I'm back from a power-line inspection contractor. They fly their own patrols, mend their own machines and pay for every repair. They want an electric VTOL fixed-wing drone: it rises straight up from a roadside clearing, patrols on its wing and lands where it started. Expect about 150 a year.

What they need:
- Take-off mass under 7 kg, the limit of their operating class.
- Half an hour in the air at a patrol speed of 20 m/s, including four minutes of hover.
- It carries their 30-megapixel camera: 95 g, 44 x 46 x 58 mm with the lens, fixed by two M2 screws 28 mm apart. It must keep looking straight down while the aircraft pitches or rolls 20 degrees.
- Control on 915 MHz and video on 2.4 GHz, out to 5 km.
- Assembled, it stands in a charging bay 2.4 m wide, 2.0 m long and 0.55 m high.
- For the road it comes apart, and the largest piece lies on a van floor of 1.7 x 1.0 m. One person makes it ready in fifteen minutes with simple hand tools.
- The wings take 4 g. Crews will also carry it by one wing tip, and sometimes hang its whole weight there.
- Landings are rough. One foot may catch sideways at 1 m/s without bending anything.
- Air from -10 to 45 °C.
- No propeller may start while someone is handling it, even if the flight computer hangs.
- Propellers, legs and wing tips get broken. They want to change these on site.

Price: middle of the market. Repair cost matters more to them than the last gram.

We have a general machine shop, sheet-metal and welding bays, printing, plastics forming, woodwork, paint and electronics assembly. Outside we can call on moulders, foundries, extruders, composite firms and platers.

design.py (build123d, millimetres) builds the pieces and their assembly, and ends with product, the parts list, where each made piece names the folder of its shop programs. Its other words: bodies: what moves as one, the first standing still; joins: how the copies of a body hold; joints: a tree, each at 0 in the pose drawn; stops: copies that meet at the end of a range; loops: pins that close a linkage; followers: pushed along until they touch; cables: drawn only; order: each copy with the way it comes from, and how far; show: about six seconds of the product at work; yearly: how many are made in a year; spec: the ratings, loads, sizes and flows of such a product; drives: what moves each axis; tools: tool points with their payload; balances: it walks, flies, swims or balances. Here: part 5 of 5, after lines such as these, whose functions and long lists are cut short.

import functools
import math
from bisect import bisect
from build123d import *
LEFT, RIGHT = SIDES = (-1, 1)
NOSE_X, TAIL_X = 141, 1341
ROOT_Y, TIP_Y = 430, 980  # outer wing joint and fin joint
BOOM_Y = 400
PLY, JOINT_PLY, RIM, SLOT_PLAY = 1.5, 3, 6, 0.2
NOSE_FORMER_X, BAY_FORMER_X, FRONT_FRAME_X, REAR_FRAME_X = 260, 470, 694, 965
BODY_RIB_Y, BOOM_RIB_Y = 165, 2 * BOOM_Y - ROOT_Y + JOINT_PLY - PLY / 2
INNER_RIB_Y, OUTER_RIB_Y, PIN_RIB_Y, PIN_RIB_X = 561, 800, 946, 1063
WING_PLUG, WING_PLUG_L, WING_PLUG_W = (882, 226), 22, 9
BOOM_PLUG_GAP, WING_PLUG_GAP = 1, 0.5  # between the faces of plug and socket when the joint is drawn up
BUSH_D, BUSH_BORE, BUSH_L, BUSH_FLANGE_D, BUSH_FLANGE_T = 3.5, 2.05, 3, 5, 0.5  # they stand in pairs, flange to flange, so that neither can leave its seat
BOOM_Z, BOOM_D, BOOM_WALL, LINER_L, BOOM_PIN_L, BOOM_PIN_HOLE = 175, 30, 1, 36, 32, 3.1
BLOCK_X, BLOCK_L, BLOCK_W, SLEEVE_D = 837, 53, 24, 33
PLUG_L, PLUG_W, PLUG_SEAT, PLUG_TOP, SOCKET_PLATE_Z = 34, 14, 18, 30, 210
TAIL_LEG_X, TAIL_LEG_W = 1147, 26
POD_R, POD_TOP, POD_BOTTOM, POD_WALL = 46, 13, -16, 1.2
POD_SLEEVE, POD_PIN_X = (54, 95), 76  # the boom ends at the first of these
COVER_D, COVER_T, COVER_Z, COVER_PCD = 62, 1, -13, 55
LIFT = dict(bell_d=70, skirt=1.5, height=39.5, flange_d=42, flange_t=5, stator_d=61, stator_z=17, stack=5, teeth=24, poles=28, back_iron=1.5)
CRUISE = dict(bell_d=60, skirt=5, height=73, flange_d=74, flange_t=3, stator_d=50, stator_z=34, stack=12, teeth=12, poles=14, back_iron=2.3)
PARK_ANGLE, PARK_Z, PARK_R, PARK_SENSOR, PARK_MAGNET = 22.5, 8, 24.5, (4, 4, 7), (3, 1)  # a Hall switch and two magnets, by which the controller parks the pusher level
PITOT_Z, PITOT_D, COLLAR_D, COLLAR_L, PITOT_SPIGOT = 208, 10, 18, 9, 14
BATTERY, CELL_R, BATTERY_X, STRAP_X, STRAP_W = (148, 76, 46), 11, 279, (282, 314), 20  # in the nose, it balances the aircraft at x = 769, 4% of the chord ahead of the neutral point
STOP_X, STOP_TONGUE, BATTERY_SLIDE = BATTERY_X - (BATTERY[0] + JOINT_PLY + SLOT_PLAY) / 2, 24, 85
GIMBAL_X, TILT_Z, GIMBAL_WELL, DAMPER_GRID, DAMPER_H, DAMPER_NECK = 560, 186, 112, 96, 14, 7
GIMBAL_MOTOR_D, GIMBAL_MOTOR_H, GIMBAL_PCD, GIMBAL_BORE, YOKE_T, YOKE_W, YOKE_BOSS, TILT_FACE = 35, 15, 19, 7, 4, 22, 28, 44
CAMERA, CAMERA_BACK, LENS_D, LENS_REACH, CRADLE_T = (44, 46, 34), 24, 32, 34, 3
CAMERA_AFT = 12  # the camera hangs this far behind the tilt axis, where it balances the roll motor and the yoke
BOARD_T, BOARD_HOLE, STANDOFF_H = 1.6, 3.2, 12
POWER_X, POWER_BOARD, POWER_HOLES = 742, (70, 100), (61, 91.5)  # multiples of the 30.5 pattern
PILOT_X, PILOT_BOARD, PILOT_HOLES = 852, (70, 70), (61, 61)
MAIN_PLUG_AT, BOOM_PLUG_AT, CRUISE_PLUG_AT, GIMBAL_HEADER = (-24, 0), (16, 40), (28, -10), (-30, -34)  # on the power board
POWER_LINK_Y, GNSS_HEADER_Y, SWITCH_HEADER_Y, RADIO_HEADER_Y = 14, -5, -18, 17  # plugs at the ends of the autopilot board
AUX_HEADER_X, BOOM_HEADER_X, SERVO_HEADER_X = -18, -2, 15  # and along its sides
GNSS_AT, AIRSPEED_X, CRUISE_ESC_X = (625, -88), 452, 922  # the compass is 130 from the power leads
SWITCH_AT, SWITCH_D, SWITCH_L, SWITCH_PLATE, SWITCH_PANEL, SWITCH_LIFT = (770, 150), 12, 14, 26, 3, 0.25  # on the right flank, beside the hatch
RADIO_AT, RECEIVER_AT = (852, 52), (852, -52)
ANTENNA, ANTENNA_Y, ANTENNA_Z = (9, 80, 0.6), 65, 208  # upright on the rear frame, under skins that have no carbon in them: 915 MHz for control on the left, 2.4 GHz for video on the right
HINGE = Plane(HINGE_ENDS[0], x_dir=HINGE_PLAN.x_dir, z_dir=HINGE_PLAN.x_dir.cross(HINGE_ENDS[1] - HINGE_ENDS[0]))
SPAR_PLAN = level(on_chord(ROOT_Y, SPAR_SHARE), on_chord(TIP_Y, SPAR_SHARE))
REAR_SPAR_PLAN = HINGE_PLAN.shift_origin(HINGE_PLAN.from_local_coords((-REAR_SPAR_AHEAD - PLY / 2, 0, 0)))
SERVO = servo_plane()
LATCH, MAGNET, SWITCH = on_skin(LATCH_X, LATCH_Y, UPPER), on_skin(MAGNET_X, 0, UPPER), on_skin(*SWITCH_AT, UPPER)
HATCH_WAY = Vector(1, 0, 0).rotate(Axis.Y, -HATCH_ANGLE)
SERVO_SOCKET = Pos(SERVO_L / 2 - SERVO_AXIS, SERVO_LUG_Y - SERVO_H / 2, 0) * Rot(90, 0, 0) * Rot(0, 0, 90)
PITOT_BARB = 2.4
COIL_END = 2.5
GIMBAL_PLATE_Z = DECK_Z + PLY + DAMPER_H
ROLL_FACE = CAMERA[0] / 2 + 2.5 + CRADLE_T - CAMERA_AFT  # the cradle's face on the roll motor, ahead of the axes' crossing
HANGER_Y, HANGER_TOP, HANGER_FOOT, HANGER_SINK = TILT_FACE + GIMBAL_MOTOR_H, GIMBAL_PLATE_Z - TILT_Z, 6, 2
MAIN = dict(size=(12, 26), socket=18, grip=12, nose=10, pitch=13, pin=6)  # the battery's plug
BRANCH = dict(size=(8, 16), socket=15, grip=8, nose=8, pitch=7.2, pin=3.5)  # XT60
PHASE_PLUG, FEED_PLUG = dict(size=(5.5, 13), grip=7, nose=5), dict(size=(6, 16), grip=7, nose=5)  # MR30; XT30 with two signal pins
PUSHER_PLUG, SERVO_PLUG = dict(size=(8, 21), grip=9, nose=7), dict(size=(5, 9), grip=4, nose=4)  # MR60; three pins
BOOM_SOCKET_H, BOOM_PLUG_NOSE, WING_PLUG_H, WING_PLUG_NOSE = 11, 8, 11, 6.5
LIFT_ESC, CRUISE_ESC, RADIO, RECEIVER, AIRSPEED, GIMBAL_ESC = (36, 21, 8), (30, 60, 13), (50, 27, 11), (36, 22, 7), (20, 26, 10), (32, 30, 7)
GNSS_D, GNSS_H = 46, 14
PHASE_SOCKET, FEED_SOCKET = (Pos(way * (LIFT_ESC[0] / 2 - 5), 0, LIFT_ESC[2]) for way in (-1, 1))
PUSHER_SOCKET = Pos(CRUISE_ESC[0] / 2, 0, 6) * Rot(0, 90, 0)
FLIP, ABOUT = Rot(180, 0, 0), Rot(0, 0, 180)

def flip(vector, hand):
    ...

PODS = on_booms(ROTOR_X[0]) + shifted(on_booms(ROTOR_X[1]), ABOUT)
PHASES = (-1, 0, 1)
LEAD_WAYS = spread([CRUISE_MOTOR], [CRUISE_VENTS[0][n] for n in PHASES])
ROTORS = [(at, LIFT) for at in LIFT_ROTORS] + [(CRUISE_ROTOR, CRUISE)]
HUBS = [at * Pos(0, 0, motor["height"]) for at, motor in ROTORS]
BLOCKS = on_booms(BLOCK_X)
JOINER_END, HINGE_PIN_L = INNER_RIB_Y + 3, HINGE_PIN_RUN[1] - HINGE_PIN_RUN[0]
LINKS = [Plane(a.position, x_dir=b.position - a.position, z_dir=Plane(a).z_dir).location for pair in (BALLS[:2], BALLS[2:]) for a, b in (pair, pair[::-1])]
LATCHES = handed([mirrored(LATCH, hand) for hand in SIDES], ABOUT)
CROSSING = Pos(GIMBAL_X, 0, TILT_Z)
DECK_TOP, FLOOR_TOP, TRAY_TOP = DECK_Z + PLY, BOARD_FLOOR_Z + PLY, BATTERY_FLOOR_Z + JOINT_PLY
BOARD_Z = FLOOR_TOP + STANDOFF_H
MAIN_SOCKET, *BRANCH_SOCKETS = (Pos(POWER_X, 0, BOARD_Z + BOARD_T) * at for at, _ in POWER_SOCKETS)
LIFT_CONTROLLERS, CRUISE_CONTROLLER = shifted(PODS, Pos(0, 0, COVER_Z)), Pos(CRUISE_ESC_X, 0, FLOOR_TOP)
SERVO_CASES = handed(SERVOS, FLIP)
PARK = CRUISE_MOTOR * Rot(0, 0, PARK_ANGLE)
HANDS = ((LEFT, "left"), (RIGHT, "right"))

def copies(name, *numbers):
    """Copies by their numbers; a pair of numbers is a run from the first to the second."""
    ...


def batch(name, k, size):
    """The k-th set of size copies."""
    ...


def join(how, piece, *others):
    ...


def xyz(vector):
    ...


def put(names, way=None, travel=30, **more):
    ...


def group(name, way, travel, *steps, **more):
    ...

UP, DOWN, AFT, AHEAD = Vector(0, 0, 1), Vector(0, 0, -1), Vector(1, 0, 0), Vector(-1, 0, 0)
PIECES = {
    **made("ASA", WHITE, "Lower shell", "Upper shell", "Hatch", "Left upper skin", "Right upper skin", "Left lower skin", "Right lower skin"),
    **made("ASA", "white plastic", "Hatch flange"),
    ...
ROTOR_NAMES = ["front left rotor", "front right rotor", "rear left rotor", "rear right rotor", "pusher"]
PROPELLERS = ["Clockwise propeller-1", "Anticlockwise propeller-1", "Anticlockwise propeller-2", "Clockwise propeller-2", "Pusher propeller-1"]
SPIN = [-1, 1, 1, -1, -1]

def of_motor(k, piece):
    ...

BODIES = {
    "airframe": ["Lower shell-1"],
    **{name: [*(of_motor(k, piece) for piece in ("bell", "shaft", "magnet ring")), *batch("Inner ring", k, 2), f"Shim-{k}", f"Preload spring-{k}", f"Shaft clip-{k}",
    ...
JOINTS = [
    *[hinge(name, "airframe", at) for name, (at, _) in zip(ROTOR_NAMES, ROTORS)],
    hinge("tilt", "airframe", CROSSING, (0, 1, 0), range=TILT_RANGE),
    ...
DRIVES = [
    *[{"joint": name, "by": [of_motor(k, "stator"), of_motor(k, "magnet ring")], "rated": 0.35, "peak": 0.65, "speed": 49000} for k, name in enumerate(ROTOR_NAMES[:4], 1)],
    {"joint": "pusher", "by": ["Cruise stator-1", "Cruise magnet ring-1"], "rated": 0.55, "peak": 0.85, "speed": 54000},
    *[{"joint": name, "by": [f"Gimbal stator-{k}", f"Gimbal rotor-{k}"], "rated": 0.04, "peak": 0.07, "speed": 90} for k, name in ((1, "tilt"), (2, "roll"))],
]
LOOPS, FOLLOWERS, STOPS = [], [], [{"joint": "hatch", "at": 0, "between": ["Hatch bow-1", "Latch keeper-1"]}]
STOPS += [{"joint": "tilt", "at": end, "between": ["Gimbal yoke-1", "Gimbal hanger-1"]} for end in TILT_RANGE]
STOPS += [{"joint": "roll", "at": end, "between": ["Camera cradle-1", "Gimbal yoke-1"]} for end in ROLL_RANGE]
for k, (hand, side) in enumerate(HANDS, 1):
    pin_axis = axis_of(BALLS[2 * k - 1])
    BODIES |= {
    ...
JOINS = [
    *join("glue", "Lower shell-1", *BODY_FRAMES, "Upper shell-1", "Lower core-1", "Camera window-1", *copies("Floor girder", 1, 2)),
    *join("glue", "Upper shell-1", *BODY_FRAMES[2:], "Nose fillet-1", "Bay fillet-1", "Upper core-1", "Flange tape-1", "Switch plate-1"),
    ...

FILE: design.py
for k, (hand, side) in enumerate(HANDS, 1):
    ribs = [f"{name}-{k}" for name in ("Wing root rib", "Inner rib", "Outer rib", "Tip rib", "Pin rib")]
    hinge_ribs = [f"{name}-{k}" for name in ("Inner hinge rib", "Hinge lug", "Outer hinge rib")]
    JOINS += [
        *join("glue", "Main sleeve-1", *(f"{name} rib-{k}" for name in ("Body", "Boom", "Root"))),
        *(pair for frame in ("Front frame-1", "Rear frame-1") for pair in join("glue", frame, *(f"{name} rib-{k}" for name in ("Body", "Boom")))),
        *(pair for name in ("Front hardpoint", "Rear hardpoint", "Socket plate") for pair in join("glue", f"{name}-{k}", f"Boom rib-{k}", f"Root rib-{k}")),
        *join("glue", f"Body rib-{k}", f"Latch keeper-{k}"),
        *join("glue", f"Floor girder-{k}", "Front frame-1", "Rear frame-1"),
        *join("glue", f"Deck girder-{k}", "Bay former-1", "Front frame-1"),
        *join("glue", f"Root rib-{k}", f"Lock tab-{k}", f"Wing socket cage-{k}", f"Rear socket-{k}"),
        *join("glue", f"{side.title()} body tape-1", "Lower shell-1", "Upper shell-1"),
        *join("press", f"Latch backing-{k}", f"Stop pin-{k}", f"Detent plunger-{k}"),
        *join("press", f"Servo-{k}", f"Servo plug-{k}"),
        *join("glue", f"Socket plate-{k}", f"Boom socket cage-{k}"),
        *join("press", f"Front hardpoint-{k}", *batch("Clamp insert", k, 4)),
        *join("press", f"Rear hardpoint-{k}", *batch("Clamp insert", k + 2, 4)),
        *(pair for skin, cap in zip(("lower", "upper"), batch("Spar cap", k, 2)) for pair in join(
            "glue", f"{side.title()} {skin} skin-1", *ribs, *hinge_ribs[::2], cap, f"Rear spar-{k}", *(f"{side.title()} {name}-1" for name in (f"{skin} core", "wing tape", "servo frame")))),
        *join("glue", f"{side.title()} lower skin-1", f"{side.title()} upper skin-1"),
        *join("glue", f"Wing spar-{k}", *ribs, *batch("Spar cap", k, 2)),
        *join("glue", f"Rear spar-{k}", ribs[1], ribs[3], *hinge_ribs),
        *([rib_name, bush, "glue"] for rib_name, bush in zip(hinge_ribs, batch("Rib bush", k, 3))),
        *join("glue", f"{side.title()} elevon-1", *batch("Elevon bush", k, 3)),
        *join("glue", f"Hinge pin-{k}", f"Pin collar-{k}"),  # shut in between the outer hinge rib and the fin; it draws out with the fin off
        *(pair for name in ("Main", "Rear") for pair in join("glue", f"{name} joiner-{k}", *ribs[:2])),  # bonded while they stand in a master of the centre wing's root
        *join("glue", f"Wing root rib-{k}", f"Lock block-{k}", f"Wing plug-{k}"),
        *join("glue", f"Tip rib-{k}", f"Lock block-{k + 2}"),
        *join("glue", f"Fin rib-{k}", *batch("Fin pin", k, 2), f"Lock tab-{k + 2}", f"{side.title()} fin-1"),
        *join("glue", f"{side.title()} fin-1", *batch("Fin pin", k, 2)),
        *join("glue", f"Boom-{k}", *copies("Boom liner", k, k + 2), *copies("Motor mount", k, k + 2), f"Plug block-{k}", *copies("Boom pin", k, k + 2, k + 4)),
        *join("clamp", f"Boom-{k}", *copies("Boom clamp", k, k + 2)),
        *join("glue", f"Plug block-{k}", f"Boom plug-{k}")]
for k in range(1, 6):
    JOINS += [
        *join("press", of_motor(k, "base"), *batch("Outer ring", k, 2)),
        *join("glue", of_motor(k, "base"), of_motor(k, "stator")),
        *join("glue", of_motor(k, "bell"), of_motor(k, "magnet ring")),
        *join("press", of_motor(k, "shaft"), of_motor(k, "bell")),
        *join("snap", of_motor(k, "shaft"), f"Shaft clip-{k}"),
        *(join("glue", f"Mount cover-{k}", f"Lift controller-{k}") + join("press", f"Lift controller-{k}", f"Phase plug-{k}", f"Feed plug-{k}") if k < 5 else [])]


# ---- Order of assembly
def motor_steps(k):
    frame = Plane(ROTORS[k - 1][0])
    out, lower, upper = frame.z_dir, 2 * k - 1, 2 * k
    under_bell, over_clip = (f"Preload spring-{k}", f"Shim-{k}") if k < 5 else (f"Shim-{k}", f"Preload spring-{k}")
    parking = [put(f"Park magnet-{n}", way * Plane(PARK).x_dir, 5) for n, way in ((1, -1), (2, 1))] if k == 5 else []
    return group(
        f"motor {k}", out, 30,
        put(of_motor(k, "base")), [put(copies("Grommet", (1, 3)), -out, 8), put("Park sensor-1", out, 10)] if k == 5 else [],
        put([f"Outer ring-{lower}", f"Inner ring-{lower}"], -out, 10),
        put([f"Outer ring-{upper}", f"Inner ring-{upper}"], out, 10),
        put([of_motor(k, "stator"), of_motor(k, "winding")], out, 45),
        put(under_bell, out, 5),
        group(f"bell {k}", out, 80, put(of_motor(k, "bell")), put(of_motor(k, "shaft"), out, 85), put(of_motor(k, "magnet ring"), -out, 50), parking),
        put(over_clip, -out, 8),
        put(f"Shaft clip-{k}", -frame.x_dir, 12))


def propeller_steps(k):
    out = Plane(HUBS[k - 1]).z_dir
    return [put(PROPELLERS[k - 1], out, 15), put(f"Propeller plate-{k}", out, 10), put(batch("Propeller screw", k, 2), out, 20)]


def boom_steps(k, hand):
    out, steps = Vector(0, hand, 0), []
    for n, end in ((k, AHEAD), (k + 2, AFT)):
        steps += [
            put(f"Boom liner-{n}", end, 650), put(f"Boom clamp-{n}", end, 650), put(f"Pinch screw-{n}", out, 20),
            *group(f"lift drive {n}", end, 50,
                   put(f"Motor mount-{n}"), put(f"Motor deck-{n}", UP, 10), put(batch("Deck screw", n, 4), UP, 12), motor_steps(n), put(batch("Lift motor screw", n, 4), DOWN, 30)),
            put(f"Boom pin-{n}", UP, 35),
            *group(f"mount cover {n}", DOWN, 25, put(f"Mount cover-{n}"), put(f"Lift controller-{n}", UP, 10), put([f"Phase plug-{n}", f"Feed plug-{n}"], UP, 10)),
            put(batch("Mount cover screw", n, 4), DOWN, 12)]
    return [*group(f"boom {k}", DOWN, 40, put(f"Boom-{k}"), put(f"Plug block-{k}", AFT, 600), put(f"Boom pin-{k + 4}", out, 35), put(f"Boom plug-{k}", UP, 15), steps),
            put(batch("Clamp screw", k, 4) + batch("Clamp screw", k + 2, 4), DOWN, 45),
            put(f"Front leg-{k}", -out, 10), put(batch("Leg washer", k, 2), -out, 5), put(batch("Leg screw", k, 2), -out, 15)]


def centre_steps(k, hand):
    out = Vector(0, hand, 0)
    return [
        put(f"Boom rib-{k}", out, 70),
        *group(f"front hardpoint {k}", out, 20, put(f"Front hardpoint-{k}"), put(batch("Clamp insert", k, 4), DOWN, 10)),
        *group(f"rear hardpoint {k}", out, 20, put(f"Rear hardpoint-{k}"), put(batch("Clamp insert", k + 2, 4), DOWN, 10)),
        *group(f"boom socket {k}", out, 70, put(f"Socket plate-{k}"), put(f"Boom socket-{k}", UP, 15), put(f"Boom socket cage-{k}", UP, 10)),
        *group(f"root rib {k}", out, 30, put(f"Root rib-{k}"), put([f"Lock tab-{k}", f"Wing socket-{k}", f"Rear socket-{k}"], -out, 30), put(f"Wing socket cage-{k}", -out, 15))]


def hinge_steps(k, side, aft, along):
    """The bushes go in wet, the four at the ends along the pin. Nothing cures until the three ribs stand in the rear spar, with pin and elevon in them."""
    inner, middle, outer = range(3 * k - 2, 3 * k + 1)
    return group(
        f"elevon {k}", aft, 30,
        put(f"{side} elevon-1"), put(f"Elevon bush-{middle}", path=[xyz(along * (BUSH_L + 1)), xyz(-aft * 20)]),
        group(f"hinge lug {k}", -aft, 25, put(f"Hinge lug-{k}"), put(f"Rib bush-{middle}", -along, 5)),
        put(f"Hinge pin-{k}", along, HINGE_PIN_L + 10),
        [put(name, -along, 20) for name in (f"Elevon bush-{inner}", f"Rib bush-{inner}", f"Inner hinge rib-{k}")],
        [put(name, along, 45) for name in (f"Elevon bush-{outer}", f"Rib bush-{outer}", f"Outer hinge rib-{k}", f"Pin collar-{k}")])


def wing_steps(k, hand, side):
    out, aft, along, below = Vector(0, hand, 0), flip(HINGE.x_dir, hand), flip(HINGE.y_dir, hand), -flip(SERVO.z_dir, hand)
    return [
        *group(
            f"{side} wing", out, 200,
            put(f"Wing spar-{k}"), put([f"Inner rib-{k}", f"Outer rib-{k}", f"Pin rib-{k}"], UP, 50), put(f"Rear spar-{k}", flip(REAR_SPAR_PLAN.y_dir, hand), 10),
            hinge_steps(k, side, aft, along),
            group(f"wing root {k}", -flip(SPAR_PLAN.y_dir, hand), 30, put(f"Wing root rib-{k}"), put([f"Lock block-{k}", f"Wing plug-{k}"], out, 20), put(f"Lock sleeve-{k}", DOWN, 15)),
            group(f"wing tip {k}", flip(SPAR_PLAN.y_dir, hand), 30, put(f"Tip rib-{k}"), put(f"Lock block-{k + 2}", -out, 20), put(f"Lock sleeve-{k + 2}", DOWN, 15)),
            put(f"Spar cap-{2 * k - 1}", DOWN, 10), put(f"Spar cap-{2 * k}", UP, 10),
            put([f"Main joiner-{k}", f"Rear joiner-{k}"], -out, 150),
            put(f"{side} wing tape-1", AHEAD),
            group(f"lower skin {k}", DOWN, 40, put(f"{side} lower skin-1"), put([f"{side} lower core-1", f"{side} servo frame-1"], UP, 20)),
            group(f"upper skin {k}", UP, 40, put(f"{side} upper skin-1"), put(f"{side} upper core-1", DOWN, 20)),
            group(f"servo {k}", below, 25, put([f"Servo-{k}", f"Servo arm-{k}"]), put(f"Servo plug-{k}", -along, 6)), put(batch("Servo screw", k, 2), below, 20),
            put(f"Servo cover-{k}", -flip(HINGE.z_dir, hand), 30), put(batch("Servo cover screw", k, 4), below, 12),
            group(f"pushrod {k}", along, 10, put(f"Pushrod-{k}"),
                  *(put(names, -Plane(LINKS[n - 1]).x_dir, 12) for n in (2 * k - 1, 2 * k) for names in (f"Lock nut-{n}", [f"Ball link-{n}", f"Link ball-{n}"]))),
            put(batch("Ball screw", k, 2), along, 14), put(batch("Ball nut", k, 2), -along, 6),
            group(f"fin {k}", out, 45, put(f"Fin rib-{k}"), put([f"Lock tab-{k + 2}", *batch("Fin pin", k, 2)], out, 45), put(f"{side} fin-1", out, 22)),
            put(f"Lock screw-{k + 2}", DOWN, 25), put(f"Lock retainer-{k + 2}", DOWN, 5)),
        put(f"Lock screw-{k}", DOWN, 25), put(f"Lock retainer-{k}", DOWN, 5)]


def latch_steps(k):
    out = Plane(LATCHES[k - 1]).z_dir
    return [put(f"Latch plate-{k}", out, 10),
            *group(f"latch backing {k}", -out, 10, put(f"Latch backing-{k}"), put(f"Stop pin-{k}", -out, 6), put([f"Detent plunger-{k}", f"Detent ball-{k}"], -out, 6)),
            put(batch("Latch screw", k, 2), out, 10), put(f"Wave spring-{k}", out, 10)]


TO_RIGHT, TO_LEFT = Vector(0, 1, 0), Vector(0, -1, 0)
TONGUES_OPEN = {f"{name}-{k}": xyz(-Plane(latch).z_dir * 2) for k, latch in enumerate(LATCHES, 1) for name in ("Latch tongue", "Tongue washer", "Tongue screw")}
ORDER = [
    put("Board floor-1"),
    put(copies("Standoff", (1, 4)) + copies("Board damper", (1, 4)), UP, 10), put(copies("Floor screw", (1, 4)), DOWN, 10),
    put(copies("Floor girder", 1, 2), DOWN, 10), put("Front frame-1", AHEAD), put("Rear frame-1", AFT), put(["Antenna-1", "Control antenna-1"], AHEAD, 10),
    *group("spine", -MAGNET.x_dir, 200, put("Spine-1"), put("Hatch magnet-2", MAGNET.z_dir, 10)),
    put(copies("Body rib", 1, 2), UP, 70),
    put("Main sleeve-1", TO_RIGHT, 2 * ROOT_Y),
    *(step for k, hand in enumerate(SIDES, 1) for step in centre_steps(k, hand)),
    put("Bay former-1", AHEAD, 40),
    *group("deck", UP, 60, put("Gimbal deck-1"), put(copies("Deck girder", 1, 2), DOWN, 10), put(copies("Gimbal damper", (1, 4)) + copies("Gimbal bumper", (1, 4)), UP, 20)),
    put("Battery floor-1", AHEAD), put("Nose former-1", AHEAD, 80), put("Battery stop-1", UP, 10),
    put(["Left body tape-1", "Right body tape-1"], AHEAD),  # wrapped round the ribs' noses; both shells close on them while they are wet
    *group("belly", DOWN, 120,
           put("Lower shell-1"), put(["Lower core-1", "Camera window-1"], UP),
           group("tail hardpoint", UP, 30, put("Tail hardpoint-1"), put(copies("Rail insert", 1, 2), DOWN, 10)), put(["Leg former-1", "Tail former-1"], UP, 60),
           group("nose", UP, 40, put("Nose block-1"), put("Pitot socket-1", AHEAD, 20)),
           group("firewall", UP, 60, put("Firewall-1"), put(copies("Firewall insert", (1, 4)), AFT, 10))),
    put(["Nose fillet-1", "Bay fillet-1"], UP, 20),
    *group("back", UP, 120,  # closes the body; all that follows goes in through the hatch's opening or from outside
           put("Upper shell-1"), put(["Upper core-1", "Switch plate-1", "Flange tape-1"], DOWN), put("Hatch flange-1", DOWN), put(copies("Latch keeper", 1, 2), DOWN, 10),
           put("Hatch gasket-1", UP)),
    put("Arming switch-1", SWITCH.z_dir, 20),
    put("Cruise controller-1", path=[[0, 0, 30], [-50, 0, 0], [0, 0, 130]]),
    *group("power board", UP, 160, put("Power board-1"), put(["Main socket-1", *copies("Branch socket", (1, 3))], UP, 10)),
    put(["Autopilot board-1", "Telemetry radio-1", "Control receiver-1", "Airspeed sensor-1", "Satellite receiver-1"], UP, 160),
    put(copies("Board screw", (1, 4)), UP, 20), put(copies("Branch plug", (1, 3)), UP, 15),
    *group("gimbal", None, 0,
           put("Camera cradle-1"), put(["Gimbal stator-2", "Gimbal rotor-2"], AHEAD, 10), put(copies("Cradle screw", (1, 4)), AFT, 10),
           put("Camera-1", DOWN, 10), put(copies("Cradle screw", 5, 6), UP, 10),
           group("yoke", AHEAD, 25, put("Gimbal yoke-1"), put(["Gimbal stator-1", "Gimbal rotor-1"], TO_RIGHT, 10), put(copies("Yoke screw", (1, 4)), TO_LEFT, 12)),
           put(copies("Yoke screw", (5, 8)), AHEAD, 12),
           put("Gimbal hanger-1", TO_RIGHT, 30), put(copies("Tilt screw", (1, 4)), TO_RIGHT, 10),
           put("Gimbal plate-1", UP, 10), put(copies("Hanger screw", (1, 4)) + ["Gimbal controller-1"], UP, 10), path=[[0, 0, 4], [0, -4, 0], [0, 0, 186]]),
    put("Tail rail-1", DOWN, 10), put(copies("Rail screw", 1, 2), DOWN, 20),
    put("Tee plate-2", TO_RIGHT, 10), put("Tail leg-1", TO_LEFT, 10), put("Tee plate-1", TO_LEFT, 10),
    put(copies("Tee screw", (1, 6)), TO_LEFT, 16), put(copies("Tee nut", (1, 6)), TO_RIGHT, 8),
    *(step for k, hand in enumerate(SIDES, 1) for step in boom_steps(k, hand)),
    *motor_steps(5), put(copies("Cruise motor screw", (1, 4)), AFT, 12), put("Pusher plug-1", path=[[8, 0, 0], [0, 0, 30], [-70, 0, 0], [0, 0, 130]]),
    *(step for k, (hand, side) in enumerate(HANDS, 1) for step in wing_steps(k, hand, side.title())),
    put("Pitot tube-1", AHEAD, 45), put("Pitot screw-1", DOWN, 8),  # its hoses are drawn out through the socket and pushed on first
    put("Battery-1", path=[[BATTERY_SLIDE, 0, 0], [0, 0, 150]]), put(copies("Battery strap", 1, 2), in_place="threaded"), put("Main plug-1", UP, 20),
    *(put(f"{name}-{k}", path=[xyz(-Plane(latch).z_dir * drop), xyz(-Plane(latch).y_dir * 30), [0, 0, 80]])
      for k, latch in enumerate(LATCHES, 1) for name, drop in (("Latch tongue", 1), ("Tongue washer", 3), ("Tongue screw", 5))),
    *group("hatch", HATCH_WAY, 120, put("Hatch-1"), put("Air outlet-1", UP, 10), put("Hatch tape-1", DOWN), put("Hatch core-1", DOWN),
           put(["Hatch bow-1", "Hatch hook-1", "Hatch magnet-1"], DOWN), latch_steps(1), latch_steps(2), aside=TONGUES_OPEN),
    *(put(f"Latch knob-{k}", Plane(latch).z_dir, 15) for k, latch in enumerate(LATCHES, 1)),
    *(step for k in range(1, 6) for step in propeller_steps(k)),
]


# ---- Harness
def cable(d, colour, start, *points, ends, body="airframe"):
    """Leaves along start, passes the points and arrives along ends; a point may name its own body, as (body, point)."""
    bodies, places = zip(*(p if len(tuple(p)) == 2 else (body, p) for p in points))
    places = [Vector(p) for p in places]
    ways = [start, *(c - a for a, c in zip(places, places[2:])), ends]
    return {"d": d, "finish": colour + " rubber", "through": [[b, xyz(p), xyz(Vector(w).normalized())] for b, p, w in zip(bodies, places, ways)]}


def cores(d, colours, step, start, *points, ends):
    """Single wires side by side, one step apart."""
    shift = lambda p, by: (p[0], Vector(p[1]) + by) if len(tuple(p)) == 2 else Vector(p) + by
    return [cable(d, colour, start, *(shift(p, Vector(step) * (k - (len(colours) - 1) / 2)) for p in points), ends=ends) for k, colour in enumerate(colours)]


def servo_lead(start, *points, ends):
    return cores(1.2, ("brown", "red", "orange"), (1.8, 0, 0), start, *points, ends=ends)


def within(frame, *points):
    return [(frame * Pos(p)).position for p in points]


def riding(body, *points):
    return [(body, p) for p in points]


POLES = ((1, "red"), (-1, "black"))
SOLDER_Z, PLUG_Z = BOARD_Z + BOARD_T, BOARD_Z + BOARD_T + 2.5  # on the board, and in a side-entry plug
POWER_END, PILOT_FRONT, PILOT_END, PILOT_SIDE = POWER_X + POWER_BOARD[0] / 2, PILOT_X - PILOT_BOARD[0] / 2, PILOT_X + PILOT_BOARD[0] / 2, PILOT_BOARD[1] / 2
SOCKET_TOP, SHELF_Z = BOOM_Z + PLUG_TOP + BOOM_PLUG_GAP + BOOM_SOCKET_H, GIMBAL_PLATE_Z + PLY + GIMBAL_ESC[2] / 2
SHELF_END = GIMBAL_X + GIMBAL_ESC[0] / 2

RADIO_Z, ANTENNA_X, LOOM_D, LOOM_Y = FLOOR_TOP + 5, REAR_FRAME_X - PLY / 2 - ANTENNA[2], 7, 7.5


def pole_of(socket, plug, pole):
    """Where a lead leaves the plug that stands in a socket of the power board."""
    return (socket * Pos(0, pole * plug["pitch"] / 2, plug["socket"] + plug["grip"])).position


def side_harness(k, hand):
    """From the boards to the sockets of one boom and one wing, and on to its servo, which can be drawn out and unplugged."""
    at = lambda *points: [flip(p, hand) for p in points]
    out, ribs = flip(TO_RIGHT, hand), lambda x: at((x, 135, 217), (x, BODY_RIB_Y, 220), (x, BOOM_RIB_Y - 25, 228.5), (x, BOOM_Y - 14, 230))
    servo_plug = SERVO_CASES[k - 1] * SERVO_SOCKET * Pos(0, 0, SERVO_PLUG["grip"])
    return [
        *(cable(4, colour, UP, pole_of(BRANCH_SOCKETS[k - 1], BRANCH, pole), *at((766 + pole * 4, 54 - pole * 2, 215), (800 + pole * 4, 85 - pole * 3, 210)),
                *ribs(BLOCK_X - 7 + pole * 4), *at((BLOCK_X - 7 + pole * 4, BOOM_Y, SOCKET_TOP)), ends=DOWN) for pole, colour in POLES),
        cable(2.5, "white", out, *at((PILOT_X + BOOM_HEADER_X, PILOT_SIDE, PLUG_Z), (BLOCK_X + 8, 70, 190)), *ribs(BLOCK_X + 9), *at((BLOCK_X + 9, BOOM_Y, SOCKET_TOP)), ends=DOWN),
        *servo_lead(out, *at((PILOT_X + SERVO_HEADER_X, PILOT_SIDE, PLUG_Z), (874, 70, 190), (WING_PLUG[0], 135, 213), (WING_PLUG[0], BODY_RIB_Y, 214),
                             (WING_PLUG[0], BOOM_RIB_Y, 221), (WING_PLUG[0], ROOT_Y - WING_PLUG_H, WING_PLUG[1])), ends=out),
        *servo_lead(out, *at((WING_PLUG[0], ROOT_Y + WING_PLUG_GAP + WING_PLUG_H, WING_PLUG[1]), (892, 472, 229), (930, 515, 232), (968, INNER_RIB_Y, 229), (1020, 600, 225), (985, 640, 227)),
                    servo_plug.position, ends=-Plane(servo_plug).z_dir)]


def boom_harness(k):
    """A loom in braided glass sleeve, from the boom's plug and past the pin to one mount. There both leads lie in a loop, so that the cover can be let down and unplugged."""
    pod = PODS[k - 1]
    back, left = Plane(pod).x_dir, Plane(pod).y_dir
    block = BLOCKS[(k - 1) % 2] * (ABOUT if k > 2 else Rot())
    feed, phase, grip_z = FEED_SOCKET.position.X, PHASE_SOCKET.position.X, COVER_Z + LIFT_ESC[2] + FEED_PLUG["grip"] / 2
    return [
        cable(LOOM_D, "grey", DOWN, *within(block, (-7, 0, PLUG_SEAT), (-14.5, 0.5, 1), (-32, 1.5, -6), (-70, 4, -5), (-250, LOOM_Y, 0)),
              *within(pod, (POD_PIN_X + 50, LOOM_Y, 0), (POD_SLEEVE[0] + 2, LOOM_Y, 0)), ends=-back),
        *(cable(d, colour, -back, *within(pod, (POD_SLEEVE[0] + 2, LOOM_Y + aside, z), (41, 13.5 + aside, grip_z + z), (33, 26 + aside, grip_z + z), (22, 29 + aside, grip_z + z),
                                          (feed - aside, 21 + aside / 2, grip_z + z), (feed + 0.5 - aside, FEED_PLUG["size"][1] / 2, grip_z + z)), ends=-left)
          for d, colour, aside, z in ((3.2, "red", 0, 1.7), (3.2, "black", 0, -1.7), (1.4, "white", 2.2, 0))),
        *(cable(2.2, "black", -back, *within(pod, (phase - PHASE_PLUG["size"][0] / 2, 2.5 * n, grip_z), (-27 - 1.8 * n, 1.8 * n - 4, grip_z), (-31 - 2.5 * n, -14, grip_z), (-27 - 1.8 * n, -24 - 1.8 * n, grip_z),
                                             (-14, -28 - 2.5 * n, grip_z), (4 * n, -27, POD_TOP - 2), (4 * n, -26, POD_TOP + LIFT["stator_z"] - COIL_END)), ends=UP) for n in PHASES)]


def through_tilt(x, z):
    """In through the hollow shaft of the tilt motor, off its axis by x and z."""
    return [*within(CROSSING, (x, HANGER_Y + YOKE_T + 2, z), (x, HANGER_Y - 6, z)), *riding("tilt", *within(CROSSING, (x, TILT_FACE + 1, z)))]


def to_camera(wide, y):
    """Over the yoke, and in through the hollow shaft of the roll motor, off its axis by y."""
    over = within(CROSSING, (-3, 36.5 - wide / 3, 4 + wide), (-11, 36 - wide / 3, 13 + wide), (-28, 23 - wide, 20 + wide / 2), (-43 - wide, 6 + y / 2, 17 + wide), (-45 - wide, 1 + y, 6), (-36, y, 0))
    return [*riding("tilt", *over), *riding("roll", *within(CROSSING, (-ROLL_FACE - 6, y, 0), (CAMERA_AFT - CAMERA[0] / 2, y, 0)))]


# Supply: 22.2 V from the battery, 8 AWG, through the anti-spark main plug (the isolator) and six 0.3 milliohm shunts side by side on the power board, which are read at 10 mV an ampere.
#   Battery, plug and board bear 120 A, and 180 A for 10 s. Hover draws 39 A and a transition 84 A; all five motors at their peaks, with the avionics, draw 4 x 30 + 45 + 3 = 168 A.
#   The pack's protection acts on charging only, and cannot cut the supply in flight; its fuse bears 168 A for minutes.
#   With 25 milliohm in the pack and 10 in the leads, the rotors lift 1.8 times the weight at 22.2 V (103 A), and 1.55 times when the pack is down to 20.4 V.
#   22.2 V to each boom, 12 AWG, 60 A for seconds; on through its plug, 14 AWG, to two lift controllers (40 A), each with three 16 AWG phases to its motor (30 A peak).
#   22.2 V to the cruise controller (60 A), 12 AWG, with three 14 AWG phases to the pusher's motor (45 A peak) and three cores to the park sensor.
#   5 V 3 A from the power board to the autopilot, and through it to the radio, both receivers, the airspeed sensor and the arming switch.
#   7.4 V 3 A from the power board, through the autopilot's servo plugs and the wing plugs, to both servos (1.5 A each at stall).
#   12 V 3 A from the power board to the gimbal controller. A six-core lead to each gimbal motor (0.8 A) has its three phases and its encoder's supply, return and signal.
#   An eight-core lead to the camera (0.4 A) has its supply, its gyroscopes, and the trigger and its echo, which the controller passes on from and to the autopilot.
# The jacketed leads from the autopilot are multi-core, each with its supply, return and signal wires; they are fine-stranded in silicone, and lie in bows so that the board swings free.
# Signals: each controller and servo has its own timer output of the autopilot. The five throttles pass a gate, which an arming latch and a watchdog work in hardware:
#   with the latch clear or the processor hung they are held low, and the motors stop. The latch is clear at every power-up. One push of the arming switch sets it, and the next cuts the drives.
#   The switch's contact is open in flight, so a broken lead changes nothing, and while airborne the processor holds the latch against a short. It can clear the latch
#   (the transmitter's motor stop), but cannot set it.
CABLES = [
    *(cable(6.5, colour, AFT, (BATTERY_X + BATTERY[0] / 2, 14 + 4 * pole, 220), (400, 26 + 4 * pole, 226), (450, 54 + 5 * pole, 249), (480, 72 + 5 * pole, 257), (530, 96 + 4 * pole, 258), (640, 96 + 4 * pole, 258),
            (695 + 3 * pole, 66 + 4 * pole, 260), (MAIN_SOCKET.position.X, 18 + 6 * pole, 247 - 2 * pole), pole_of(MAIN_SOCKET, MAIN, pole), ends=DOWN) for pole, colour in POLES),
    *(lead for k, hand in enumerate(SIDES, 1) for lead in side_harness(k, hand)),
    *(lead for k in range(1, 5) for lead in boom_harness(k)),
    *(cable(4, colour, UP, pole_of(BRANCH_SOCKETS[2], BRANCH, pole), (786, -12 + 3 * pole, 213), (PILOT_X - 20, -16 + 3 * pole, 206), (CRUISE_ESC_X - 28, -18 + 3 * pole, 198),
            (CRUISE_ESC_X - 10, -18 + 3 * pole, FLOOR_TOP + CRUISE_ESC[2]), ends=DOWN) for pole, colour in POLES),
    *(cable(3.2, "black", AFT, *within(CRUISE_CONTROLLER * PUSHER_SOCKET, (0, 7 * n, PUSHER_PLUG["grip"])), (REAR_FRAME_X + 10, 7 * n, 170), (1050, 7 * n - 24, 180), (TAIL_LEG_X, 8 * n, 176),
            (TAIL_X - 30, *tuple(vent)[1:]), vent, vent + AFT * (CRUISE["stator_z"] - COIL_END), ends=AFT) for n, vent in zip(PHASES, (way.position for way in LEAD_WAYS))),
    cable(1.2, "grey", AFT, (CRUISE_ESC_X + CRUISE_ESC[0] / 2, 20, 168), (REAR_FRAME_X + 10, 18, 171), (TAIL_LEG_X, 16, 182),
          *within(LEAD_WAYS[2], (-2.5, -2, -30), (-1.2, -2.2, -2), (-1.2, -2.2, 9)), *within(PARK, (PARK_R - 4.5, 3, 15), (PARK_R, 0, CRUISE["flange_t"] + PARK_SENSOR[2])), ends=AHEAD),
    cable(1.6, "white", AFT, (PILOT_END, 0, PLUG_Z), (894, 3, 183), (899, 3, 177), (CRUISE_ESC_X - CRUISE_ESC[0] / 2, 0, 171), ends=AFT),
    cable(3, "grey", AFT, (POWER_END, POWER_LINK_Y, PLUG_Z), ((POWER_END + PILOT_FRONT) / 2, POWER_LINK_Y + 12, PLUG_Z - 4), (PILOT_FRONT, POWER_LINK_Y, PLUG_Z), ends=AFT),
    cable(2.5, "black", AHEAD, (PILOT_FRONT, GNSS_HEADER_Y, PLUG_Z), (796, -14, 188), (776, -26, 204), (742, -34, 222), (FRONT_FRAME_X, -56, 232), (668, -82, 231), (GNSS_AT[0] + GNSS_D / 2, GNSS_AT[1], 229), ends=AHEAD),
    cable(2.5, "grey", AFT, (PILOT_END, RADIO_HEADER_Y, PLUG_Z), (900, 30, 180), (897, 47, 171), (RADIO_AT[0] + RADIO[0] / 2, RADIO_AT[1], RADIO_Z), ends=AHEAD),
    cable(2, "grey", AFT, (PILOT_END, -RADIO_HEADER_Y, PLUG_Z), (899, -32, 179), (892, -48, 169), (RECEIVER_AT[0] + RECEIVER[0] / 2, RECEIVER_AT[1], RADIO_Z - 1), ends=AHEAD),
    *(cable(1.2, "black", AFT, (x + size[0] / 2, y + hand * 8, RADIO_Z - 1), (915, hand * ANTENNA_Y, 180), (ANTENNA_X, hand * ANTENNA_Y, ANTENNA_Z), ends=AFT)
      for hand, (x, y), size in ((LEFT, RECEIVER_AT, RECEIVER), (RIGHT, RADIO_AT, RADIO))),
    cable(2, "grey", TO_LEFT, (PILOT_X + AUX_HEADER_X, -PILOT_SIDE, PLUG_Z), (815, -62, 182), (760, -88, 198), (FRONT_FRAME_X, -94, 212), (560, -88, 204), (505, -62, 200),
          (482, -16, 196), (AIRSPEED_X + AIRSPEED[0] / 2, 0, TRAY_TOP + 5), ends=AHEAD),
    cable(2, "grey", AHEAD, (PILOT_FRONT, SWITCH_HEADER_Y, PLUG_Z), (804, -10, 192), (798, 20, 194), (788, 75, 192), (772, 128, 212),
          SWITCH.from_local_coords((0, 0, SWITCH_LIFT - SWITCH_L)), ends=SWITCH.z_dir),
    cable(2.2, "grey", TO_RIGHT, (PILOT_X + AUX_HEADER_X, PILOT_SIDE, PLUG_Z), (818, 52, 186), (790, 44, 206), (745, 26, 222), (FRONT_FRAME_X, 24, 231), (640, 16, 242), (SHELF_END, 6, SHELF_Z), ends=AHEAD),
    *cores(1.4, ("black", "red"), (0, 2.5, 0), UP, (POWER_X + GIMBAL_HEADER[0], GIMBAL_HEADER[1], SOLDER_Z + 6), (712, -34, 214), (FRONT_FRAME_X, -33, 229), (640, -22, 242),
           (SHELF_END, -8, SHELF_Z), ends=AHEAD),
    cable(2, "black", TO_RIGHT, (GIMBAL_X + 10, GIMBAL_ESC[1] / 2, SHELF_Z), *within(CROSSING, (16, 36, 54), (17, 51, 41), (17, HANGER_Y - 2.5, 24), (12.4, HANGER_Y - 2.5, 12.4)), ends=DOWN + AHEAD),
    cable(2, "black", TO_RIGHT, (GIMBAL_X - 7, GIMBAL_ESC[1] / 2, SHELF_Z), *within(CROSSING, (-13.5, 36, 56), (-15, 50, 42), (-14.5, 63, 18), (-12, 70, 11), (-5, 71, 5)), *through_tilt(-1.5, -1.3),
          *riding("tilt", *within(CROSSING, (-4, 37.5, -1.3), (-11, 36, -1.3), (-17, 30, -1), (-23, 23.5, 0), (-ROLL_FACE - GIMBAL_MOTOR_H + 3.2, GIMBAL_MOTOR_D / 2, 0))), ends=2 * TO_LEFT + AHEAD),
    cable(2.2, "grey", TO_RIGHT, (GIMBAL_X - 11, GIMBAL_ESC[1] / 2, SHELF_Z), *within(CROSSING, (-17, 36, 57), (-17.5, 53, 43), (-17.5, 62, 24), (-14, 70, 16), (-4, 73, 9)), *through_tilt(-0.5, 1.3), *to_camera(0, 1.2), ends=AFT),
    cable(1.2, "black", AHEAD, (RADIO_AT[0] - RADIO[0] / 2, RADIO_AT[1] + 6, RADIO_Z), (790, 68, 174), (740, 84, 194), (FRONT_FRAME_X, 94, 206), (630, 92, 200), *within(CROSSING, (20, 84, 4), (4, 74, 1)),
          *through_tilt(1.7, 0), *to_camera(2.5, -1.2), ends=AFT),
    *(cable(4, "#d8dde0", AFT, (NOSE_X + 13, k * PITOT_BARB, PITOT_Z), (168, k * PITOT_BARB - 2, PITOT_Z + 1.5 * k), (184, -18, 212 + 2.5 * k), (198, -38, 215 + 2.5 * k), (222, -44, 214 + 2.5 * k), (NOSE_FORMER_X, -44, 212 + 2.5 * k),
            (340, -52, 212 + 2.5 * k), (400, -80, 214 + 2.5 * k), (440 - 3 * k, -50, 200 + 2 * k), (AIRSPEED_X - 4 * k, -AIRSPEED[1] / 2, TRAY_TOP + 5), ends=TO_RIGHT) for k in (-1, 1)),  # with a bight, to draw the tube out by
]

product = {
    "name": "Electric VTOL flying wing", "yearly": 150, "balances": True,
    "pieces": PIECES, "bodies": BODIES, "joins": JOINS, "joints": JOINTS, "loops": LOOPS, "drives": DRIVES, "cables": CABLES, "order": ORDER,
    "stops": STOPS, "followers": FOLLOWERS,
    "tools": [{"on": "Camera-1", "at": [GIMBAL_X + CAMERA_AFT, 0, TILT_Z - LENS_REACH], "payload_kg": 0}],  # the camera is the payload
    "show": [
        {"move": {"left servo": 25, "right servo": -25, "tilt": 35}, "seconds": 0.8},
        {"move": {"left servo": -25, "right servo": 25, "tilt": -20, "roll": 30}, "seconds": 0.8},
        {"move": {"left servo": 0, "right servo": 0, "tilt": 0, "roll": -30}, "seconds": 0.6},
        {"move": {"roll": 0, **{name: way * 1440 for name, way in zip(ROTOR_NAMES[:4], SPIN)}}, "seconds": 1.6, "steady": True},
        {"move": {name: way * 2520 for name, way in zip(ROTOR_NAMES, SPIN)}, "seconds": 1.2, "steady": True},
        {"move": {"pusher": -4680, "left servo": 15, "right servo": 15}, "seconds": 1.2, "steady": True}],
    "spec": {"grams": 5000, "volts": 22.2, "watts": 830, "size": [1731, 2108, 488],
             "loads": [{"on": "Lift base-1", "newtons": 27, "way": xyz(UP)}, {"on": "Cruise base-1", "newtons": 30, "way": xyz(AHEAD)}]},  # full thrust
}
